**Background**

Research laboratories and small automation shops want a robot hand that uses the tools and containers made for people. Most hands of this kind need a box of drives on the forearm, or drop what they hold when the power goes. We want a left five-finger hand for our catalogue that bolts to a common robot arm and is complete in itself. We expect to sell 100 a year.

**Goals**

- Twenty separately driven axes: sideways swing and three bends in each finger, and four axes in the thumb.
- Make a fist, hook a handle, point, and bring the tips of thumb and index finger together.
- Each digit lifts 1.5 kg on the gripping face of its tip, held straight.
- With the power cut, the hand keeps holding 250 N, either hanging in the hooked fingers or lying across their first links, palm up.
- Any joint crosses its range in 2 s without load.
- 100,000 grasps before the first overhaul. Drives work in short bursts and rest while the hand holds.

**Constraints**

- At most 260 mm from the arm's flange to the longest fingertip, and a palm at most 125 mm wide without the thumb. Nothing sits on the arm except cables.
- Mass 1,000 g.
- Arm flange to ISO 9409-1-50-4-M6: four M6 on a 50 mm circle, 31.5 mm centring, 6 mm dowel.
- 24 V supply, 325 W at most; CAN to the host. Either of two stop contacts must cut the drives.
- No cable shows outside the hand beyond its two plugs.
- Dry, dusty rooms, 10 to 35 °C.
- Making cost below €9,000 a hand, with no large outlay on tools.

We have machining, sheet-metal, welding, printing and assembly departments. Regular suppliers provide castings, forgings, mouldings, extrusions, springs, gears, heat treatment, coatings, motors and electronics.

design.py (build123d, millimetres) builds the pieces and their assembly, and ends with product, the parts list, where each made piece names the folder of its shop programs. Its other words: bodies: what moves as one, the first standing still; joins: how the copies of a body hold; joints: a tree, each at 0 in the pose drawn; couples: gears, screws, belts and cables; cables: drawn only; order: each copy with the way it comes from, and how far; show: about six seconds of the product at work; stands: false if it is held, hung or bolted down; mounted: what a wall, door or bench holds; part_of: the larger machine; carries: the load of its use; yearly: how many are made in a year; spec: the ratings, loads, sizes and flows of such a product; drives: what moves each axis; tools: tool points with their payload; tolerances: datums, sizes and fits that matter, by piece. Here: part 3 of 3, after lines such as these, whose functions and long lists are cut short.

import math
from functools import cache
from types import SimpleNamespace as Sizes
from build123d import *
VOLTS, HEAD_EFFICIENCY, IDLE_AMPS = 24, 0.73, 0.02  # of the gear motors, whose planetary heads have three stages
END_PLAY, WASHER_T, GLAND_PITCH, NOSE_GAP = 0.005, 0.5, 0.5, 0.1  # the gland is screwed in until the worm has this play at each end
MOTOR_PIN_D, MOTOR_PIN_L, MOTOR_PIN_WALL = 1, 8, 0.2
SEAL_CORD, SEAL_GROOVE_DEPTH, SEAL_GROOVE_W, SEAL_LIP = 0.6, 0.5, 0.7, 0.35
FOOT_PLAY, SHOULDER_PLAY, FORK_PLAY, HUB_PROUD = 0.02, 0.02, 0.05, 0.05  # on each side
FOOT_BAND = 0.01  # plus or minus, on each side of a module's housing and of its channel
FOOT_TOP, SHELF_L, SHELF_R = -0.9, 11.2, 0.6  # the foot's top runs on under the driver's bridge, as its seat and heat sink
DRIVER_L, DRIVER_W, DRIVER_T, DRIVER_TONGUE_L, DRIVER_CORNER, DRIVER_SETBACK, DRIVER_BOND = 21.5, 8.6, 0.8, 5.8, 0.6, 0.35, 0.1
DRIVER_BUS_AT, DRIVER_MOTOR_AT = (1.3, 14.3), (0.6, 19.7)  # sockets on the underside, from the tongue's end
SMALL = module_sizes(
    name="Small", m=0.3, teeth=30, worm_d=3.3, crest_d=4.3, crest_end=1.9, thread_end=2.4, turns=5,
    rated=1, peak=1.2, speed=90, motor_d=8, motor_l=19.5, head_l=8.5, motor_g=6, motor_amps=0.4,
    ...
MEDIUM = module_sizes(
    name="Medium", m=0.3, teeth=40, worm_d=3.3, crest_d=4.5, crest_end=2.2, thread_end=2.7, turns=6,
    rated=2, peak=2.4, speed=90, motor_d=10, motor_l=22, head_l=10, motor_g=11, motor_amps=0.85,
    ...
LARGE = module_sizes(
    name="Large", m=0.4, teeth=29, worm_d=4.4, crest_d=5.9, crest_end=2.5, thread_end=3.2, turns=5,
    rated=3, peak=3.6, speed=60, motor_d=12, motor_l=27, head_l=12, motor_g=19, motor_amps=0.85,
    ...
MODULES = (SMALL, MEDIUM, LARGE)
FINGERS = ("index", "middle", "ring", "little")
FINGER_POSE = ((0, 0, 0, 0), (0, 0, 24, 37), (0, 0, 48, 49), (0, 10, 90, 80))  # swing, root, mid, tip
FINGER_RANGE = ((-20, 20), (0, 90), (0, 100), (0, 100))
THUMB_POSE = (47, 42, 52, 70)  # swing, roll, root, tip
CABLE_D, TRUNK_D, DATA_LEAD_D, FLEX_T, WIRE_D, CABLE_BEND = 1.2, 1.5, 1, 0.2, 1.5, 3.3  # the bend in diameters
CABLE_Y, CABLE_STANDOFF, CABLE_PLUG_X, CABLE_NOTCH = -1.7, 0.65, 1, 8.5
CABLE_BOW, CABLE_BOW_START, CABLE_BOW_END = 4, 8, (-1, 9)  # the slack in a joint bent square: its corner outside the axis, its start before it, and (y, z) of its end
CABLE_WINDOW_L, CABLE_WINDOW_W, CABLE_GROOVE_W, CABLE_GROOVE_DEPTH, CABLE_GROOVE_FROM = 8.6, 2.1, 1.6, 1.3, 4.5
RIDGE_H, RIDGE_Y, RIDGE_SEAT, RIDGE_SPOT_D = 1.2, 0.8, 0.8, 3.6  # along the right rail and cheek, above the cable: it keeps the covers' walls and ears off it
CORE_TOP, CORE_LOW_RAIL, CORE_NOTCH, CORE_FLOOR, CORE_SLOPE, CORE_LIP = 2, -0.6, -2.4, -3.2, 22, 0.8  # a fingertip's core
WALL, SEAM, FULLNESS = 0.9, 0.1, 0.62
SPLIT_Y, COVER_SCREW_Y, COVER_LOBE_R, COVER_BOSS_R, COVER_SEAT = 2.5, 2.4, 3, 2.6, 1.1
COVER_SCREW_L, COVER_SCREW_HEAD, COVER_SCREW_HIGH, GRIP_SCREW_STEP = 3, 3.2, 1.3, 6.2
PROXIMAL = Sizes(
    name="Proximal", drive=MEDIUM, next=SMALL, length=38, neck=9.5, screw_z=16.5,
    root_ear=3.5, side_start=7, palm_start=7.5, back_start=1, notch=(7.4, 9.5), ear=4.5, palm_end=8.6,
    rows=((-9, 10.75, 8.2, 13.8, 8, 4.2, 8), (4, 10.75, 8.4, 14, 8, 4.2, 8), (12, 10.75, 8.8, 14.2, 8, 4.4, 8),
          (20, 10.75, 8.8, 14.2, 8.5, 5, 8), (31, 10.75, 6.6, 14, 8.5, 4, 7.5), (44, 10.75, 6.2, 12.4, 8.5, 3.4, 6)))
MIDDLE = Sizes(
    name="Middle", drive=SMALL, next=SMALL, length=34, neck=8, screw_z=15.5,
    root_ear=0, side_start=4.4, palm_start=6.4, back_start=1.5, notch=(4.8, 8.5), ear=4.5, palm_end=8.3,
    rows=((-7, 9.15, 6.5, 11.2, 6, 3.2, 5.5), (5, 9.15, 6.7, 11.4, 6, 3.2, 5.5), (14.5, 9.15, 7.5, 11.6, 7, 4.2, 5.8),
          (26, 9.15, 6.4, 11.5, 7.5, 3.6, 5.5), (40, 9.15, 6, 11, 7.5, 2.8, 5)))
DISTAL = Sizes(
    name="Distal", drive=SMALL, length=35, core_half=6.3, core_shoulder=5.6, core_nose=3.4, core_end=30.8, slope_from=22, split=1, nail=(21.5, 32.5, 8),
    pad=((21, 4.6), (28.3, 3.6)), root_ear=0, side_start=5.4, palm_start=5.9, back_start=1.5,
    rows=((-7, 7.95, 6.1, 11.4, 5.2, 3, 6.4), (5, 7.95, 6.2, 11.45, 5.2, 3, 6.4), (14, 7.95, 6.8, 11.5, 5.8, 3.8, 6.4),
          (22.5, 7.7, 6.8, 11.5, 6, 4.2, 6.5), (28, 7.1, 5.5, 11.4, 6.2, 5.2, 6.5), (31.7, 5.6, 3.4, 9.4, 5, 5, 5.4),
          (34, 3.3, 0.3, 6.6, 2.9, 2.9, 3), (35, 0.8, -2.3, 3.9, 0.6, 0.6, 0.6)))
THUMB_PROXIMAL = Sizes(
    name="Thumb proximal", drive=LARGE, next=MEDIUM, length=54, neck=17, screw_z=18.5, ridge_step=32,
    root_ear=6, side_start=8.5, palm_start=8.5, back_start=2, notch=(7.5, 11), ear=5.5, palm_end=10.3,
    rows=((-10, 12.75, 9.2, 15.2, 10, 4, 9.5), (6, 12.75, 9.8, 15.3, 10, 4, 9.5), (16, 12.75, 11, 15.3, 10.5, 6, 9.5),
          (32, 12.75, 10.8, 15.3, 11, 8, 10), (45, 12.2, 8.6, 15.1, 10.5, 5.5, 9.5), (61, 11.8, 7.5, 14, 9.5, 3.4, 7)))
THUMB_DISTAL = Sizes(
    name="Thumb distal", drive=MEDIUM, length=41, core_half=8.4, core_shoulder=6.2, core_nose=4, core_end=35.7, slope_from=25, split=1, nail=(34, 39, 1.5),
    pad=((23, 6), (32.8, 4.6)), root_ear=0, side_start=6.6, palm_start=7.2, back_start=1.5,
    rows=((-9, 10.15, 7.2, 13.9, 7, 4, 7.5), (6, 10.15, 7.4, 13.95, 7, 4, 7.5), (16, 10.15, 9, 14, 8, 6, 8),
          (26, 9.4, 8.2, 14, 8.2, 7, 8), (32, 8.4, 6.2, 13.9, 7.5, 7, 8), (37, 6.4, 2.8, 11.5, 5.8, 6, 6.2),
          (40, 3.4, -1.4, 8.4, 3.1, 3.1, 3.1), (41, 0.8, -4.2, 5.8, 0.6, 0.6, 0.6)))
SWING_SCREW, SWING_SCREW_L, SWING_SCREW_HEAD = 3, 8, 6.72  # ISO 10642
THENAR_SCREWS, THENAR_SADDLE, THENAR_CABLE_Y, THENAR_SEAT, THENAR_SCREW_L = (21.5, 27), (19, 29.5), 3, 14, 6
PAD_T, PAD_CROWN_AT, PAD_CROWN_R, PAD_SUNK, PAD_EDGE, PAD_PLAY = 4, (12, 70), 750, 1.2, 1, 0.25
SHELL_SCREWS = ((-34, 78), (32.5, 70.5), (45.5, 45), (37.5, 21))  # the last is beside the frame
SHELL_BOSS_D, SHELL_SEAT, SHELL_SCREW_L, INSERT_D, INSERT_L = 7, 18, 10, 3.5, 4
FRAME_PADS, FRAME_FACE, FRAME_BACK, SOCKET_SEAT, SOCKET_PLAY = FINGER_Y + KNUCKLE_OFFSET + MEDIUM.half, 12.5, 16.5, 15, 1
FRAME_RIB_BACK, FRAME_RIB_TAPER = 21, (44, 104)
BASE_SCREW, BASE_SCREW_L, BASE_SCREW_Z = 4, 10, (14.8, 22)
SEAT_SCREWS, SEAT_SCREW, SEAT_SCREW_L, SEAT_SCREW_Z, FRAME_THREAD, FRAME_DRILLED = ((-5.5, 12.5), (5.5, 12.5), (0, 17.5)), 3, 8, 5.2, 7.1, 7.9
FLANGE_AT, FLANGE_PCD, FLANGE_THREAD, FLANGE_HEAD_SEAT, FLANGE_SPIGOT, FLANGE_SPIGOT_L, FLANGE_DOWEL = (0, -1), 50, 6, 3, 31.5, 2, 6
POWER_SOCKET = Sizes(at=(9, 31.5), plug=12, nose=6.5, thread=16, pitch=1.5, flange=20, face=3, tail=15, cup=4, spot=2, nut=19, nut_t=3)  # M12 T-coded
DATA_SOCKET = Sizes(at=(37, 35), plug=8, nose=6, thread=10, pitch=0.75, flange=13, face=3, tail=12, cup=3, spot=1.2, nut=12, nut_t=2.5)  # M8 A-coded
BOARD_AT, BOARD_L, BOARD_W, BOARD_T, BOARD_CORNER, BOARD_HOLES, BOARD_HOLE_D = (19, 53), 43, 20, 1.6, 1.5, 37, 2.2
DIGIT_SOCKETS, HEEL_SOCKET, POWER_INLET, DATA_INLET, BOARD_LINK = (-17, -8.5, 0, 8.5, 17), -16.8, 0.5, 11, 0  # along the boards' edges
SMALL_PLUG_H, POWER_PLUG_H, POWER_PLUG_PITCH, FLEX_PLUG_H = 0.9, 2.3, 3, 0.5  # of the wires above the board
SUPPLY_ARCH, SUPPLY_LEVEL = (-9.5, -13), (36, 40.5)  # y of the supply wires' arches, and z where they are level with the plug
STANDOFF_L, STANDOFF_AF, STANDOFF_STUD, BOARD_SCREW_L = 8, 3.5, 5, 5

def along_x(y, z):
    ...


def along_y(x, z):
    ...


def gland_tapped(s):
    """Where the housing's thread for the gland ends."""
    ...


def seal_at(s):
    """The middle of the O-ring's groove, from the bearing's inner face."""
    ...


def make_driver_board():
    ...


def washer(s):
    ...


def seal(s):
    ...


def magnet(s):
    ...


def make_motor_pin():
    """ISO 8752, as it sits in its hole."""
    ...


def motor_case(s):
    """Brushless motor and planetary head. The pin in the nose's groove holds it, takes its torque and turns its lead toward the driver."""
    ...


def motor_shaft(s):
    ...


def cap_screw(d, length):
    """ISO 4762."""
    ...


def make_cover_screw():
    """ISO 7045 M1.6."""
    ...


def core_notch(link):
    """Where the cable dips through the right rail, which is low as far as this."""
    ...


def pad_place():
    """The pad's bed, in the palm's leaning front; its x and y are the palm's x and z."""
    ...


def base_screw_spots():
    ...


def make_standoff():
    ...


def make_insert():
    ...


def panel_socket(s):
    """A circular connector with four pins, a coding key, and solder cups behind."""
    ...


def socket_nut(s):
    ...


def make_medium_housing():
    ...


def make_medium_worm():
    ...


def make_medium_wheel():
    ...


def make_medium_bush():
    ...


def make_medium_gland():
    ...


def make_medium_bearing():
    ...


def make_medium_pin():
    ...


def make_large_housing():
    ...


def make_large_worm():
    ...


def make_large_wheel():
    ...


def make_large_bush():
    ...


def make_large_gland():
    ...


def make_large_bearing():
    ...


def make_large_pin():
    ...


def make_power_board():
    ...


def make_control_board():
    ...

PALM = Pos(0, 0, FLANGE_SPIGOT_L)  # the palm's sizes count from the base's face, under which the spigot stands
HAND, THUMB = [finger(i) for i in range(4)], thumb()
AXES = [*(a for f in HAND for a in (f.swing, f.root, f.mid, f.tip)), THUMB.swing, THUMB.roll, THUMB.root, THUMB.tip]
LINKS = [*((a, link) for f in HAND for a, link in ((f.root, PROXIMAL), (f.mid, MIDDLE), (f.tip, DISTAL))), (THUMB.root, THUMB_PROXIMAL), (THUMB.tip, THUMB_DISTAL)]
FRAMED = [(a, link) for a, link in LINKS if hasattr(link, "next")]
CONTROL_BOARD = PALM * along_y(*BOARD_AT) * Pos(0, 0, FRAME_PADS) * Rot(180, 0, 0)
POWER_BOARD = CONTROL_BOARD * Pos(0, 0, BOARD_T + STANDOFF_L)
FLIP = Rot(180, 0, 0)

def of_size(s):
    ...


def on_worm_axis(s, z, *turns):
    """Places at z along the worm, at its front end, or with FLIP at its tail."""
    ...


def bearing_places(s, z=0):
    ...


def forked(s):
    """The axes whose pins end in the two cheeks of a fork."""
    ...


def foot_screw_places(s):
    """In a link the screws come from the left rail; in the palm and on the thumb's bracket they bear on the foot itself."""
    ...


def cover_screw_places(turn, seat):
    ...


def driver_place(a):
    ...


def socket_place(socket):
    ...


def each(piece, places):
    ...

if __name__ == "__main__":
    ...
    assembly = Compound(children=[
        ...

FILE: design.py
        *each(motor_case(SMALL), on_worm_axis(SMALL, SMALL.face)),  # Small motor
        *each(motor_shaft(SMALL), [a.worm * Pos(0, 0, SMALL.face) for a in of_size(SMALL)]),  # Small motor shaft
        *each(cap_screw(SMALL.screw, SMALL.screw_l), foot_screw_places(SMALL)),  # Small foot screw
        *each(make_medium_housing(), [a.box for a in of_size(MEDIUM)]),  # Medium housing
        *each(make_medium_worm(), [a.worm for a in of_size(MEDIUM)]),  # Medium worm
        *each(make_medium_bush(), on_worm_axis(MEDIUM, MEDIUM.bush_start, FLIP)),  # Medium bush
        *each(make_medium_gland(), on_worm_axis(MEDIUM, MEDIUM.bush_start)),  # Medium gland
        *each(washer(MEDIUM), on_worm_axis(MEDIUM, MEDIUM.floor - WASHER_T, FLIP, Location())),  # Medium washer
        *each(make_medium_wheel(), [a.hub * Plane.YZ.location for a in of_size(MEDIUM)]),  # Medium wheel
        *each(make_medium_pin(), [a.pin for a in forked(MEDIUM)]),  # Medium pin
        *each(make_medium_bearing(), bearing_places(MEDIUM)),  # Medium bearing
        *each(seal(MEDIUM), bearing_places(MEDIUM, seal_at(MEDIUM))),  # Medium seal
        *each(magnet(MEDIUM), [a.hub * Plane.YZ.location * Pos(0, 0, MEDIUM.wheel_w / 2) for a in of_size(MEDIUM)]),  # Medium magnet
        *each(motor_case(MEDIUM), on_worm_axis(MEDIUM, MEDIUM.face)),  # Medium motor
        *each(motor_shaft(MEDIUM), [a.worm * Pos(0, 0, MEDIUM.face) for a in of_size(MEDIUM)]),  # Medium motor shaft
        *each(cap_screw(MEDIUM.screw, MEDIUM.screw_l), foot_screw_places(MEDIUM)),  # Medium foot screw
        *each(make_large_housing(), [a.box for a in of_size(LARGE)]),  # Large housing
        *each(make_large_worm(), [a.worm for a in of_size(LARGE)]),  # Large worm
        *each(make_large_bush(), on_worm_axis(LARGE, LARGE.bush_start, FLIP)),  # Large bush
        *each(make_large_gland(), on_worm_axis(LARGE, LARGE.bush_start)),  # Large gland
        *each(washer(LARGE), on_worm_axis(LARGE, LARGE.floor - WASHER_T, FLIP, Location())),  # Large washer
        *each(make_large_wheel(), [a.hub * Plane.YZ.location for a in of_size(LARGE)]),  # Large wheel
        *each(make_large_pin(), [a.pin for a in forked(LARGE)]),  # Large pin
        *each(make_large_bearing(), bearing_places(LARGE)),  # Large bearing
        *each(seal(LARGE), bearing_places(LARGE, seal_at(LARGE))),  # Large seal
        *each(magnet(LARGE), [a.hub * Plane.YZ.location * Pos(0, 0, LARGE.wheel_w / 2) for a in of_size(LARGE)]),  # Large magnet
        *each(motor_case(LARGE), on_worm_axis(LARGE, LARGE.face)),  # Large motor
        *each(motor_shaft(LARGE), [a.worm * Pos(0, 0, LARGE.face) for a in of_size(LARGE)]),  # Large motor shaft
        *each(cap_screw(LARGE.screw, LARGE.screw_l), foot_screw_places(LARGE)),  # Large foot screw
        *each(make_motor_pin(), [a.box * along_x(*a.size.pin_at) for a in AXES]),  # Motor pin
        *each(make_driver_board(), [driver_place(a) for a in AXES]),  # Driver board
        *each(make_cover_screw(), cover_screw_places(FLIP, COVER_SEAT)),  # Cover screw
        *each(cap_screw(SMALL.screw, COVER_SCREW_L), cover_screw_places(Location(), RIDGE_SEAT)),  # Ridge screw
        *each(cap_screw(2, THENAR_SCREW_L), [THUMB.metacarpal * along_x(0, z) * Pos(0, 0, THENAR_SEAT) for z in THENAR_SCREWS]),  # Root shell screw
        *each(cap_screw(SEAT_SCREW, SEAT_SCREW_L), [PALM * Pos(x, y, SEAT_SCREW_Z) * FLIP for x, y in SEAT_SCREWS]),  # Seat screw
        *each(cap_screw(BASE_SCREW, BASE_SCREW_L), [PALM * along_y(*at) * Pos(0, 0, FRAME_RIB_BACK) for at in base_screw_spots()]),  # Base screw
        *each(cap_screw(2.5, SHELL_SCREW_L), [PALM * along_y(*at) * Pos(0, 0, SHELL_SEAT) for at in SHELL_SCREWS]),  # Shell screw
        *each(make_insert(), [PALM * along_y(*at) * Pos(0, 0, FRAME_FACE) for at in SHELL_SCREWS]),  # Shell insert
        CONTROL_BOARD * make_control_board(),  # Control board-1
        POWER_BOARD * make_power_board(),  # Power board-1
        *each(make_standoff(), [CONTROL_BOARD * Pos(way * BOARD_HOLES / 2, 0, BOARD_T) for way in (-1, 1)]),  # Standoff
        *each(cap_screw(2, BOARD_SCREW_L), [POWER_BOARD * Pos(way * BOARD_HOLES / 2, 0, BOARD_T) for way in (-1, 1)]),  # Board screw
        socket_place(POWER_SOCKET) * panel_socket(POWER_SOCKET),  # Power socket-1
        socket_place(POWER_SOCKET) * Pos(0, 0, FRAME_FACE - SOCKET_SEAT - POWER_SOCKET.nut_t) * socket_nut(POWER_SOCKET),  # Power socket nut-1
        socket_place(DATA_SOCKET) * panel_socket(DATA_SOCKET),  # Data socket-1
        socket_place(DATA_SOCKET) * Pos(0, 0, FRAME_FACE - SOCKET_SEAT - DATA_SOCKET.nut_t) * socket_nut(DATA_SOCKET),  # Data socket nut-1
    ])


# ================================================================ The product
def copy(a, kind, k=None):
    """The name of axis a's copy of a module's piece; k picks one of a pair."""
    i = next(i for i, b in enumerate(of_size(a.size)) if b is a)
    return f"{a.size.name} {kind}-{i + 1 if k is None else 2 * i + k + 1}"


def pair(a, kind):
    return [copy(a, kind, k) for k in (0, 1)]


def of_axis(a, name):
    return f"{name}-{next(i for i, b in enumerate(AXES) if b is a) + 1}"


def driver(a):
    return of_axis(a, "Driver board")


def joint_pin(a):
    return "Swing pin-1" if a is THUMB.swing else f"{a.size.name} pin-{next(i for i, b in enumerate(forked(a.size)) if b is a) + 1}"


def link_copy(a, link, kind):
    return f"{link.name} {kind}-{[b.name for b, other in LINKS if other is link].index(a.name) + 1}"


def cover_screws(a):
    """The back cover's left and right screw, then the gripping cover's."""
    i = [b.name for b, _ in FRAMED].index(a.name)
    return [f"{name} screw-{2 * i + k}" for k in (1, 2) for name in ("Cover", "Ridge")]


def series(name, count):
    return [f"{name}-{k + 1}" for k in range(count)]


def point(frame, *at):
    return [round(v, 4) for v in (frame * Pos(*at)).position]


def heading(frame, *way):
    return [round(v, 6) for v in ((frame * Pos(*way)).position - frame.position).normalized()]


def put(copies, frame, way, travel, **more):
    return {"put": [copies] if isinstance(copies, str) else copies, "from": heading(frame, *way), "travel": travel, **more}


def made(name, material, finish):
    return {name: {"folder": name.lower().replace(" ", "_"), "material": material, "finish": finish}}


def close_width(s, half):
    """Both sides of a module's foot or of its channel, between the screws."""
    y, z = s.foot_y, sum(s.foot_holes) / 2
    return {"general": "ISO 2768-mK", "features": [{"at": [x, y, z], "place": FOOT_BAND} for x in (-half, half)]}


BRIGHT, BLACK_ANODISED, GREY_ANODISED, DARK, PALE = "anodised aluminium", "#232326 anodised", "#77787c anodised", "#2e2e31 paint", "#e9e9f2 paint"
ALLOY, TITANIUM, STEEL, HARD_STEEL, BRONZE = "aluminium 7075-T6", "titanium Ti-6Al-4V", "alloy steel 42CrMo4", "wear steel 450 HB", "phosphor bronze"
# Socket screws are of class 12.9. All screws and the glands go in with medium thread locker.
pieces = {
    **made("Base", TITANIUM, GREY_ANODISED), **made("Thumb seat", TITANIUM, GREY_ANODISED), **made("Palm frame", ALLOY, BLACK_ANODISED),
    **made("Palm shell", "PA12", DARK), **made("Back shell", "PA12", DARK), **made("Palm pad", "rubber EPDM", "#e4e3f0 rubber"),
    **made("Knuckle yoke", ALLOY, BLACK_ANODISED),
    **made("Thumb metacarpal", TITANIUM, GREY_ANODISED), **made("Thumb bracket", TITANIUM, GREY_ANODISED),
    **made("Swing pin", STEEL, "steel"),  # cut from quenched and tempered bar
    **made("Thumb root shell", "PA12", DARK),
    **made("Driver board", "FR4", "black"), **made("Control board", "FR4", "green"), **made("Power board", "FR4", "green"),
    "Cover screw": {"bought": f"ISO7045 M1.6x{COVER_SCREW_L}"},
    "Ridge screw": {"bought": f"ISO4762 M1.6x{COVER_SCREW_L}"},
    "Root shell screw": {"bought": f"ISO4762 M2x{THENAR_SCREW_L}"},
    "Base screw": {"bought": f"ISO4762 M{BASE_SCREW}x{BASE_SCREW_L}", "finish": "blackened steel"},
    "Seat screw": {"bought": f"ISO4762 M{SEAT_SCREW}x{SEAT_SCREW_L}"},
    "Swing screw": {"bought": f"ISO10642 M{SWING_SCREW}x{SWING_SCREW_L}"},
    "Motor pin": {"bought": f"spring pin {MOTOR_PIN_D} x {MOTOR_PIN_L} to ISO 8752", "material": "spring steel", "finish": "blackened steel"},
    "Shell screw": {"bought": f"ISO4762 M2.5x{SHELL_SCREW_L}", "finish": "blackened steel"},
    "Board screw": {"bought": f"ISO4762 M2x{BOARD_SCREW_L}"},
    "Shell insert": {"bought": f"INSERT M2.5x{INSERT_L}"},
    "Standoff": {"bought": f"hexagon standoff M2 x {STANDOFF_L}, male and female, brass", "material": "brass", "finish": "brass", "grams": 0.7,
                 "threads": [{"male": True, "d": 2, "pitch": 0.4, "from": [0, 0, 0], "to": [0, 0, -STANDOFF_STUD]},
                             {"male": False, "d": 2, "pitch": 0.4, "from": [0, 0, STANDOFF_L - BOARD_SCREW_L], "to": [0, 0, STANDOFF_L]}]},
}
for link in (PROXIMAL, MIDDLE, DISTAL, THUMB_PROXIMAL, THUMB_DISTAL):
    grip, back = (PALE, DARK) if link.name.startswith("Thumb") else (DARK, PALE)
    pieces |= made(f"{link.name} frame", ALLOY, BRIGHT) if hasattr(link, "next") else made(f"{link.name} core", ALLOY, BLACK_ANODISED)
    pieces |= made(f"{link.name} grip", "PA12", grip) | made(f"{link.name} back", "PA12", back)
for link, colour in ((DISTAL, DARK), (THUMB_DISTAL, PALE)):
    pieces |= made(f"{link.name} pad", "rubber EPDM", colour.replace("paint", "rubber"))
for s in MODULES:
    motor = {"bought": f"brushless planetary gear motor {s.motor_d} mm, wound for {VOLTS} V, {s.motor_rpm:.0f} rpm without load, {s.motor_torque:.2f} N m at {s.motor_amps} A in short duty",
             "material": "steel", "finish": "blackened steel"}
    pieces |= made(f"{s.name} housing", ALLOY, BRIGHT) | made(f"{s.name} pin", HARD_STEEL, "steel")
    pieces |= made(f"{s.name} bush", BRONZE, "bronze") | made(f"{s.name} gland", BRONZE, "bronze") | made(f"{s.name} bearing", BRONZE, "bronze")
    pieces |= made(f"{s.name} worm", HARD_STEEL, "chrome") | made(f"{s.name} wheel", STEEL, "steel")  # the worm is cut hard, so that no quench warps its thread
    thread, length = {"d": s.gland_d, "pitch": GLAND_PITCH}, s.gland_end - s.bush_start
    pieces[f"{s.name} housing"]["threads"] = [{"male": False, **thread, "from": [0, s.centres, gland_tapped(s)], "to": [0, s.centres, s.gland_end]}]
    pieces[f"{s.name} gland"]["threads"] = [{"male": True, **thread, "from": [0, 0, length - s.gland_thread], "to": [0, 0, length]}]
    pieces |= {
        f"{s.name} washer": {"bought": f"thrust washer {s.washer[0]} x {s.washer[1]} x {WASHER_T}, steel lined with sintered bronze and PTFE", "material": "steel", "finish": "steel"},
        f"{s.name} seal": {"bought": f"ORING {s.bearing_bore}x{SEAL_CORD}"},
        f"{s.name} magnet": {"bought": f"neodymium ring magnet N42H, {s.magnet_d} x {s.shoulder_d} x {s.magnet_t}, magnetised across", "material": "steel", "finish": "nickel"},
        f"{s.name} motor": {**motor, "grams": 0.95 * s.motor_g},
        f"{s.name} motor shaft": {**motor, "grams": 0.05 * s.motor_g},
        f"{s.name} foot screw": {"bought": f"ISO4762 M{s.screw}x{s.screw_l}"},
    }
for name, socket, rating, grams in (("Power", POWER_SOCKET, "T-coded, 63 V, 12 A a pin", 20), ("Data", DATA_SOCKET, "A-coded, 30 V, 3 A", 6)):
    thread, plated = {"d": socket.thread, "pitch": socket.pitch}, {"material": "brass", "finish": "nickel"}
    pieces |= {
        f"{name} socket": {"bought": f"panel connector M{socket.plug}, 4 male pins, {rating}", **plated, "grams": grams,
                           "threads": [{"male": True, **thread, "from": [0, 0, -socket.tail], "to": [0, 0, 0]}]},
        f"{name} socket nut": {"bought": f"connector lock nut M{socket.thread} x {socket.pitch}", **plated,
                               "threads": [{"male": False, **thread, "from": [0, 0, 0], "to": [0, 0, socket.nut_t]}]},
    }

tolerances = {f"{s.name} housing": close_width(s, s.half) for s in MODULES}
for link in (PROXIMAL, MIDDLE, DISTAL, THUMB_PROXIMAL, THUMB_DISTAL):
    tolerances[f"{link.name} {'frame' if hasattr(link, 'next') else 'core'}"] = close_width(link.drive, link.drive.half + FOOT_PLAY)

bodies = {"palm": ["Base-1"], **{a.moves: [] for a in AXES}, **{f"{a.name} worm": [] for a in AXES}}
joins = [["Palm pad-1", "Palm shell-1", "glue"],  # on a primer
         *([insert, "Palm shell-1", "press"] for insert in series("Shell insert", len(SHELL_SCREWS)))]  # knurled and melted in
joints, couples, drives = [], [], []
for a in AXES:
    case, motor_pin = copy(a, "housing"), of_axis(a, "Motor pin")
    bodies[a.box_on] += [case, copy(a, "bush"), copy(a, "gland"), *pair(a, "washer"), *pair(a, "bearing"), *pair(a, "seal"), copy(a, "motor"), motor_pin, driver(a), *pair(a, "foot screw")]
    bodies[a.hub_on] += [copy(a, "wheel"), joint_pin(a), copy(a, "magnet")]
    bodies[f"{a.name} worm"] += [copy(a, "worm"), copy(a, "motor shaft")]
    joins += [[copy(a, "bush"), case, "glue"], [copy(a, "motor"), case, "glue"],  # with retaining compound, which also seals the motor's nose
              [motor_pin, case, "press"], *([ring, case, "press"] for ring in pair(a, "bearing")), [joint_pin(a), copy(a, "wheel"), "press"],
              [copy(a, "magnet"), copy(a, "wheel"), "glue"], [driver(a), case, "glue"]]  # the board with insulating, heat-conducting epoxy
    joints += [{"name": a.name, "type": "hinge", "on": a.on, "moves": a.moves, "at": point(a.box, 0, 0, 0), "axis": [round(v, 6) for v in a.way], "range": a.range},
               {"name": f"{a.name} worm", "type": "hinge", "on": a.box_on, "moves": f"{a.name} worm", "at": point(a.worm, 0, 0, 0), "axis": heading(a.box, 0, 0, 1)}]
    couples.append({"follows": f"{a.name} worm", "drive": a.name, "ratio": a.ratio, "between": [copy(a, "worm"), copy(a, "wheel")]})
    drives.append({"joint": a.name, "by": [copy(a, "motor"), copy(a, "motor shaft")], "rated": a.size.rated, "peak": a.size.peak, "speed": a.size.speed})
for a, link in LINKS:
    frame, grip, back = (link_copy(a, link, kind) for kind in ("frame" if hasattr(link, "next") else "core", "grip", "back"))
    if hasattr(link, "next"):
        bodies[a.moves] += [frame, grip, back, *cover_screws(a)]
    else:
        bodies[a.moves] += [frame, grip, back, link_copy(a, link, "pad")]
        joins += [[back, grip, "glue"], [link_copy(a, link, "pad"), grip, "glue"], [grip, frame, "glue"]]  # the core in a bed of silicone, which only takes up the play
bodies["thumb bracket"] += ["Thumb bracket-1", "Swing screw-1"]
bodies["thumb metacarpal"] += ["Thumb metacarpal-1", "Thumb root shell-1", *series("Root shell screw", 2)]
forks = {"thumb swing": "Thumb bracket-1", "thumb roll": "Thumb metacarpal-1", "thumb root": "Thumb metacarpal-1", "thumb tip": "Thumb proximal frame-1"}

for i, f in enumerate(HAND, 1):
    bodies[f.swing.moves].append(f"Knuckle yoke-{i}")
    forks |= {f.swing.name: f"Knuckle yoke-{i}", f.root.name: f"Knuckle yoke-{i}", f.mid.name: f"Proximal frame-{i}", f.tip.name: f"Middle frame-{i}"}
joins += [[joint_pin(a), forks[a.name], "press"] for a in AXES]

X, Y, Z, LEFT, FRONT, DOWN, WORLD = (1, 0, 0), (0, 1, 0), (0, 0, 1), (-1, 0, 0), (0, -1, 0), (0, 0, -1), Location()


def module_steps(a):
    """The worm goes in before the wheel, which is wound into mesh along its helix; the box is packed with molybdenum disulphide grease."""
    s = a.size
    inside = (copy(a, "bush"), copy(a, "washer", 0), copy(a, "worm"), copy(a, "washer", 1), copy(a, "gland"))
    return [{"put": [copy(a, "housing")]}, *(put(name, a.box, Z, 30) for name in inside),
            put(copy(a, "wheel"), a.box, X, 2 * s.hub + 1, lead=round(math.pi * s.teeth * s.worm_d, 2), at=point(a.box, 0, 0, 0)), put(copy(a, "magnet"), a.box, X, s.hub),
            *(put(f"@{a.name} bearing {k + 1}", a.box, way, s.hub) for k, way in enumerate((LEFT, X))),
            put(driver(a), a.box, Z, 30), put([copy(a, "motor"), copy(a, "motor shaft")], a.box, Z, 30), put(of_axis(a, "Motor pin"), a.box, X, 2 * s.half)]


def link_steps(a, link):
    framed = [put(link_copy(a, link, "frame"), a.box, FRONT, 15), put(pair(a, "foot screw"), a.box, LEFT, 25)] if hasattr(link, "next") else []
    return [*module_steps(a), *framed]


def tip_steps(a, link):
    return [{"put": [link_copy(a, link, "grip")]}, put(link_copy(a, link, "pad"), a.box, FRONT, 10), put(link_copy(a, link, "back"), a.box, Y, 20)]


def path(a, *moves):
    return [[round(v, 4) for v in (a.box * Pos(move)).position - a.box.position] for move in moves]


def covered(a, link, *moves):
    """The covers follow the pins at both ends of their link; moves are the gripping cover's way out past its bent neighbours."""
    screws = [put(name, a.box, way, 6) for name, way in zip(cover_screws(a), 2 * (LEFT, X))]
    return [{"put": [link_copy(a, link, "grip")], "path": path(a, *moves)}, *screws[2:], put(link_copy(a, link, "back"), a.box, Y, 15), *screws[:2]]


def tipped(a, link):
    """The cable is plugged first. The core passes under it and rises into place, and the sleeve slides over both."""
    core = {"put": [link_copy(a, link, "core")], "path": path(a, (0, CORE_FLOOR, 0), (0, 0, link.length))}
    return [core, put(f"@{a.name} end", a.box, Z, link.length), put(pair(a, "foot screw"), a.box, LEFT, 25)]


def pinned(a, way=Z):
    """A bare link goes into the fork before it, and the pin is pressed in until it stops on an anvil under the far cheek."""
    return [put(f"@{a.moves}", a.hub, way, 25), put(joint_pin(a), a.hub, LEFT, 25)]


order = [{"group": f"{a.name} bearing {k + 1}", "steps": [{"put": [copy(a, "bearing", k)]}, put(copy(a, "seal", k), a.box, way, 3)]} for a in AXES for k, way in enumerate((LEFT, X))]
order += [{"group": a.moves, "steps": link_steps(a, link)} for a, link in LINKS]
order += [{"group": f"{a.name} end", "steps": tip_steps(a, link)} for a, link in LINKS if not hasattr(link, "next")]
order += [{"group": a.name, "steps": module_steps(a)} for a in (f.swing for f in HAND)]
order += [{"group": f.name, "steps": [{"put": [forks[f.swing.name]]}, put(f"@{f.swing.name}", f.knuckle, DOWN, 20), put(joint_pin(f.swing), f.knuckle, FRONT, 25),
                                      *pinned(f.root), *pinned(f.mid), *pinned(f.tip), *covered(f.root, PROXIMAL, (0, -15.5, 0)),
                                      *covered(f.mid, MIDDLE, (0, -1, 0), (0, 0, 3), (0, -13, 0)), *tipped(f.tip, DISTAL)]} for f in HAND]
order += [
    # On the bench, the swing pin is pressed against a ring under the wheel's hub, and the bracket against an anvil under the pin's head.
    {"group": "thumb swing", "steps": [*module_steps(THUMB.swing), put("Swing pin-1", WORLD, DOWN, 25), put("Thumb bracket-1", WORLD, Z, 8), put("Swing screw-1", WORLD, Z, 10)]},
    {"group": "thumb roll", "steps": [*module_steps(THUMB.roll), put("Thumb metacarpal-1", THUMB.bracket, FRONT, 30), put(joint_pin(THUMB.roll), THUMB.metacarpal, DOWN, 20)]},
    {"group": "palm shell", "steps": [{"put": ["Palm shell-1"]}, put(series("Shell insert", len(SHELL_SCREWS)), WORLD, Y, 6), put("Palm pad-1", pad_place(), Z, 6)]},
    {"group": "heel", "steps": [{"put": ["Thumb seat-1"]}, put("@thumb swing", WORLD, Z, 10), put(pair(THUMB.swing, "foot screw"), WORLD, Z, 20),
                                put("@thumb roll", THUMB.bracket, LEFT, 20), put(pair(THUMB.roll, "foot screw"), THUMB.bracket, LEFT, 20)]},
    {"put": ["Palm frame-1"]},
    *(step for name in ("Power", "Data") for step in (put(f"{name} socket-1", WORLD, Y, 25), put(f"{name} socket nut-1", WORLD, FRONT, 20))),
    put("Control board-1", WORLD, FRONT, 20), put(series("Standoff", 2), WORLD, FRONT, 20), put("Power board-1", WORLD, FRONT, 10), put(series("Board screw", 2), WORLD, FRONT, 10),
    *(step for f in HAND for step in (put(f"@{f.name}", WORLD, FRONT, 40), put(pair(f.swing, "foot screw"), WORLD, FRONT, 20))),
    put("@heel", WORLD, DOWN, 70), put(series("Seat screw", len(SEAT_SCREWS)), WORLD, DOWN, 15),
    put("@palm shell", WORLD, FRONT, 90), put("Back shell-1", WORLD, Y, 20), put(series("Shell screw", len(SHELL_SCREWS)), WORLD, Y, 15),
    *pinned(THUMB.root), *pinned(THUMB.tip), *covered(THUMB.root, THUMB_PROXIMAL, (0, -14, 0), (0, -9, -3), (-45, 0, 0)), *tipped(THUMB.tip, THUMB_DISTAL),
    put("Thumb root shell-1", THUMB.metacarpal, X, 8), put(series("Root shell screw", 2), THUMB.metacarpal, X, 10),
    put("Base-1", WORLD, DOWN, 25), *(put(screw, WORLD, Y, 15) for screw in series("Base screw", len(base_screw_spots()))),
]


# ================================================================ Cables
def cable(d, finish, *corners):
    """Straight runs between corners (body, frame, x, y, z), bent round them; a corner on a new body is a joint, which takes the longest bend."""
    at = [(frame * Pos(*place)).position for _, frame, *place in corners]
    ways = [(b - a).normalized() for a, b in zip(at, at[1:])]
    points = [(corners[0][0], at[0], ways[0])]
    for (before, *_), (body, *_), corner, u, v in zip(corners, corners[1:], at[1:], ways, ways[1:]):
        turn = max(u.get_angle(v), 0 if before == body else FINGER_RANGE[-1][1])
        reach = CABLE_BEND * d * math.tan(math.radians(turn / 2))
        points += [(before, corner - u * reach, u), (body, corner + v * reach, v)]
    points.append((corners[-1][0], at[-1], ways[-1]))
    return {"d": d, "finish": finish, "through": [[body, point(WORLD, *p), heading(WORLD, *way)] for body, p, way in points]}


def bus(*corners):
    return cable(CABLE_D, "black rubber", *corners)


def trunk(*corners):
    return cable(TRUNK_D, "black rubber", *corners)


def on(a, *places):
    return [(a.box_on, a.box, *place) for place in places]


def in_palm(frame, *places):
    return [("palm", frame, *place) for place in places]


def plug_in(a, x):
    """The cable from the palm's side turns at x into the driver's plug."""
    z = a.size.bus_z + (CABLE_STANDOFF if a.hub_on == a.moves else -CABLE_STANDOFF)
    return on(a, (x, CABLE_Y, z), (CABLE_PLUG_X, CABLE_Y, z))


def plug_out(a, x):
    z = a.size.bus_z - (CABLE_STANDOFF if a.hub_on == a.moves else -CABLE_STANDOFF)
    return on(a, (CABLE_PLUG_X, CABLE_Y, z), (x, CABLE_Y, z))


def beside(a):
    """Cables lie between a link's right rail and its cover."""
    return a.size.fork + CABLE_STANDOFF


def into_link(a, link):
    """Over the end of the joint's pin, under the ear, to the link's driver. The harness is cut for the straight joint; in a bent one it bows outward."""
    half = math.radians(-a.range[0] / 2)
    bow = CABLE_BOW * math.tan(half) ** 2
    joint = on(a, (beside(a), bow * math.cos(half), -bow * math.sin(half)))
    if hasattr(link, "next"):
        return [*joint, *on(a, (beside(a), *CABLE_BOW_END)), *plug_in(a, beside(a))]
    inner = a.size.half + CABLE_STANDOFF + SEAM
    return [*joint, *on(a, (beside(a), 0, 5.6), (inner, 0.2, 10.6), (inner, 0.2, core_notch(link)[0]), (inner, CABLE_Y - 0.4, a.size.bus_z), (CABLE_PLUG_X, CABLE_Y, a.size.bus_z))]


def along_link(a, link, following, next_link):
    neck = on(a, (beside(a), CABLE_Y, link.length - link.neck + 0.5))
    step = on(a, (beside(following), CABLE_Y, link.length - CABLE_BOW_START)) if link.neck > 2 * CABLE_BOW_START else []
    return bus(*plug_out(a, beside(a)), *neck, *step, *into_link(following, next_link))


def through_knuckle(f):
    groove, front = MEDIUM.fork - CABLE_GROOVE_DEPTH + CABLE_STANDOFF, MEDIUM.half + CABLE_STANDOFF + SEAM
    yoke = [(f.swing.moves, f.knuckle, x, 0, z) for x, z in ((groove + 0.5, 1), (groove, 8.5), (beside(f.root), 13.5))]
    return bus(*plug_out(f.swing, front), *on(f.swing, (front, MEDIUM.sole - 4.6, MEDIUM.bus_z - 2), (front, MEDIUM.sole - 2.8, 8.5)), *yoke, *into_link(f.root, PROXIMAL))


def from_board(u, edge, length):
    return in_palm(POWER_BOARD, *((u, edge * (BOARD_W / 2 + out), BOARD_T + SMALL_PLUG_H) for out in (0, length)))


def motor_tail(a):
    """The motor's flat lead: three phases and the Hall sensors."""
    s = a.size
    under, plug = s.centres - s.motor_d / 2, FOOT_TOP + DRIVER_BOND - 1.1
    z = max(s.face + s.motor_l - 2, s.driver_z + DRIVER_L + 0.6 * FLEX_T)
    return cable(FLEX_T, "amber plastic", *on(a, (0, under + 0.4, z), (0, plug, z), (0, plug, s.driver_z + DRIVER_MOTOR_AT[1] + 1)))


def supply_wire(column, row):
    """One of four, from a cup of the connector to a contact of the inlet's plug; the far cups' wires arch over the near ones'."""
    (x, z), s, u = POWER_SOCKET.at, POWER_SOCKET, POWER_INLET + column * POWER_PLUG_PITCH / 2
    mouth = (PALM.inverse() * POWER_BOARD * Pos(u, -BOARD_W / 2, BOARD_T + POWER_PLUG_H + row * POWER_PLUG_PITCH)).position
    cup, front = Vector(x + column * s.spot, SOCKET_SEAT - s.tail - s.cup, z + (2 * row - 1) * s.spot), SUPPLY_ARCH[column < 0]
    corners = cup, (cup.X, front, cup.Z), (mouth.X, front, cup.Z + 2 * row), (mouth.X, mouth.Y, SUPPLY_LEVEL[row]), mouth
    return cable(WIRE_D, "red rubber" if column > 0 else "black rubber", *in_palm(PALM, *corners))


def data_lead():
    (x, z), s, turn = DATA_SOCKET.at, DATA_SOCKET, CABLE_BEND * DATA_LEAD_D + 0.1
    mouth, cups = (PALM.inverse() * CONTROL_BOARD * Pos(DATA_INLET, -BOARD_W / 2, BOARD_T + SMALL_PLUG_H)).position, SOCKET_SEAT - s.tail - s.cup
    return cable(DATA_LEAD_D, "black rubber", *in_palm(PALM, (x, cups, z), (x, cups - turn, z), (mouth.X, cups - turn, z), (mouth.X, mouth.Y, z), mouth))


# Rails. 24 V, 13.4 A with every motor at its peak, comes in at the M12 connector, on two pins, AWG 18 wires and inlet contacts for each pole,
#   and passes the power board's 15 A fuse and polarity switch.
#   Logic: behind a 0.5 A fuse, the control board's step-down converter makes 3.3 V (0.1 A) from it, ahead of the stop switches.
#   Motors: 24 V behind the stop switches, in eleven feeds, each with a 2 A fuse and its own pair of 2 A contacts: 0.85 A for each finger's swing,
#   1.65 A for its other three axes, 0.85 A each for the thumb's swing and roll, 1.7 A for its root and tip.
# Stop: the host brings 24 V through the two contacts of its stop button to two pins of the M8 connector. Each line holds one of two switches on, which lie in series;
#   a line that is opened, broken or earthed cuts the drives, and so do the controller's enable and a supply over 25.6 V. The controller reads both lines and
#   the voltage behind each switch; before every start the host drops the lines in turn, and a switch that stays on bars the start.
#   The worms hold the pose; there are no brakes. The logic stays alive, so that a stopped hand is opened under power once both lines are back.
# Drives: each of the 20 motors (0.4 A peak for the small ones, 0.85 A for the others) has its own driver board, with a 5.5 A three-phase bridge, a 3.3 V regulator,
#   inputs for the motor's Hall sensors on its flat lead, and the angle sensor that reads the ring magnet on the wheel. It limits the current and the time under load.
# Bus: the host speaks CAN. Each digit has one harness of four loose FEP cores, of copper-alloy strands of 0.025 that bear the joints' bends:
#   24 V and 0 V in AWG 30 (0.52 across, good for 2 A with its plugs), send and receive in AWG 32 (0.42); its trunk has a second pair, which ends at the first driver.
#   It slides freely between its plugs, one at each driver, and its taps are spliced in the channel under the board; listed from driver to driver
cables = [
    *(trunk(*from_board(u, 1, 3), *plug_in(f.swing, MEDIUM.half + 3.2)) for f, u in zip(HAND, DIGIT_SOCKETS[1:])),
    *(through_knuckle(f) for f in HAND),
    *(along_link(f.root, PROXIMAL, f.mid, MIDDLE) for f in HAND),
    *(along_link(f.mid, MIDDLE, f.tip, DISTAL) for f in HAND),
    bus(*from_board(HEEL_SOCKET, -1, 13), *on(THUMB.swing, (-7, -4, 30), (5.6, -4, 30)), *plug_in(THUMB.swing, 5.6)),
    trunk(*from_board(DIGIT_SOCKETS[0], 1, 9.5), *on(THUMB.roll, (0, 0, 40.5), (0, 0, 32.8), (1.2, -2.7, 28.9), (2.4, -2.7, MEDIUM.bus_z + 1.5))),  # down the swing's axis, to the splice at the plug
    bus(*plug_out(THUMB.roll, 7), *on(THUMB.roll, (6.5, 13.4, 20.4), (-6.5, 13.4, 20.4)),  # round the motor, then a loop for the roll
        *((THUMB.roll.moves, THUMB.metacarpal, *place) for place in ((beside(THUMB.root) - 0.5, 7.5, 7.5), (beside(THUMB.root), THENAR_CABLE_Y, 17.5), (beside(THUMB.root), THENAR_CABLE_Y, 30.5))), *into_link(THUMB.root, THUMB_PROXIMAL)),
    along_link(THUMB.root, THUMB_PROXIMAL, THUMB.tip, THUMB_DISTAL),
    *(motor_tail(a) for a in AXES),
    *(supply_wire(column, row) for column in (1, -1) for row in (0, 1)), data_lead(),
    cable(FLEX_T, "white plastic", *in_palm(CONTROL_BOARD, *((BOARD_LINK, BOARD_W / 2 + out, BOARD_T + z) for out, z in
                                                             ((0, FLEX_PLUG_H), (3, FLEX_PLUG_H), (3, STANDOFF_L - FLEX_PLUG_H), (0, STANDOFF_L - FLEX_PLUG_H))))),
]


def posed(fingers, thumb_angles, seconds):
    angles = [*(v for row in fingers for v in row), *thumb_angles]
    drawn = [*(v for row in FINGER_POSE for v in row), *THUMB_POSE]
    return {"move": {a.name: angle - zero for a, angle, zero in zip(AXES, angles, drawn)}, "seconds": seconds}


HOLDS, TIP_KG = 250, 1.5  # newtons that the locked worms hold in the grasp; what a fingertip lifts
FIST, PINCH, THUMB_PINCH, THUMB_ASIDE = (0, 88, 70, 72), (0, 71, 36, 9), (65, 20, 51, 16), (20, 20, 20, 30)
product = {
    "name": "Five-finger robot hand with 20 worm-driven axes",
    "yearly": 100,
    "pieces": pieces,
    "tolerances": tolerances,
    "bodies": bodies,
    "joins": joins,
    "joints": joints,
    "couples": couples,
    "drives": drives,
    "tools": [{"on": link_copy(a, link, "pad"), "at": point(a.box, 0, -4, link.length - 6), "payload_kg": TIP_KG} for a, link in LINKS if not hasattr(link, "next")],
    "order": order,
    "cables": cables,
    "show": [posed([(swing, 0, 0, 0) for swing in (-15, -5, 5, 15)], (0, 0, 0, 0), 1.2),  # spread
             posed([PINCH, *[(0, 10, 10, 10)] * 3], THUMB_PINCH, 1.3),
             posed([(0, 10, 10, 10)] * 4, THUMB_ASIDE, 0.9),
             posed([FIST] * 4, THUMB_ASIDE, 1.1),
             posed([(-10, 0, 0, 0), *[FIST] * 3], THUMB_ASIDE, 1.2),  # point
             posed(FINGER_POSE, THUMB_ASIDE, 1.2),
             posed(FINGER_POSE, THUMB_POSE, 0.7)],
    "carries": [{"on": series("Proximal grip", len(FINGERS)), "newtons": HOLDS, "way": Y}],
    "stands": False,
    "mounted": ["Base-1"],
    "part_of": "robot arm",
    "spec": {"grams": 1000, "volts": 24, "watts": 325, "mates": [["Base-1", f"PCD {FLANGE_PCD}"]],
             "loads": [{"on": "Proximal grip-1", "newtons": HOLDS / len(FINGERS), "way": Y, "at": point(HAND[0].root.box, 0, -8.8, 14)},
                       {"on": "Distal pad-1", "newtons": 10 * TIP_KG, "way": Y, "at": point(HAND[0].tip.box, 0, -5.5, 27)},
                       {"on": "Palm pad-1", "newtons": HOLDS, "way": Y, "at": point(PALM * pad_place(), 8, 88, PAD_T)}]},
}
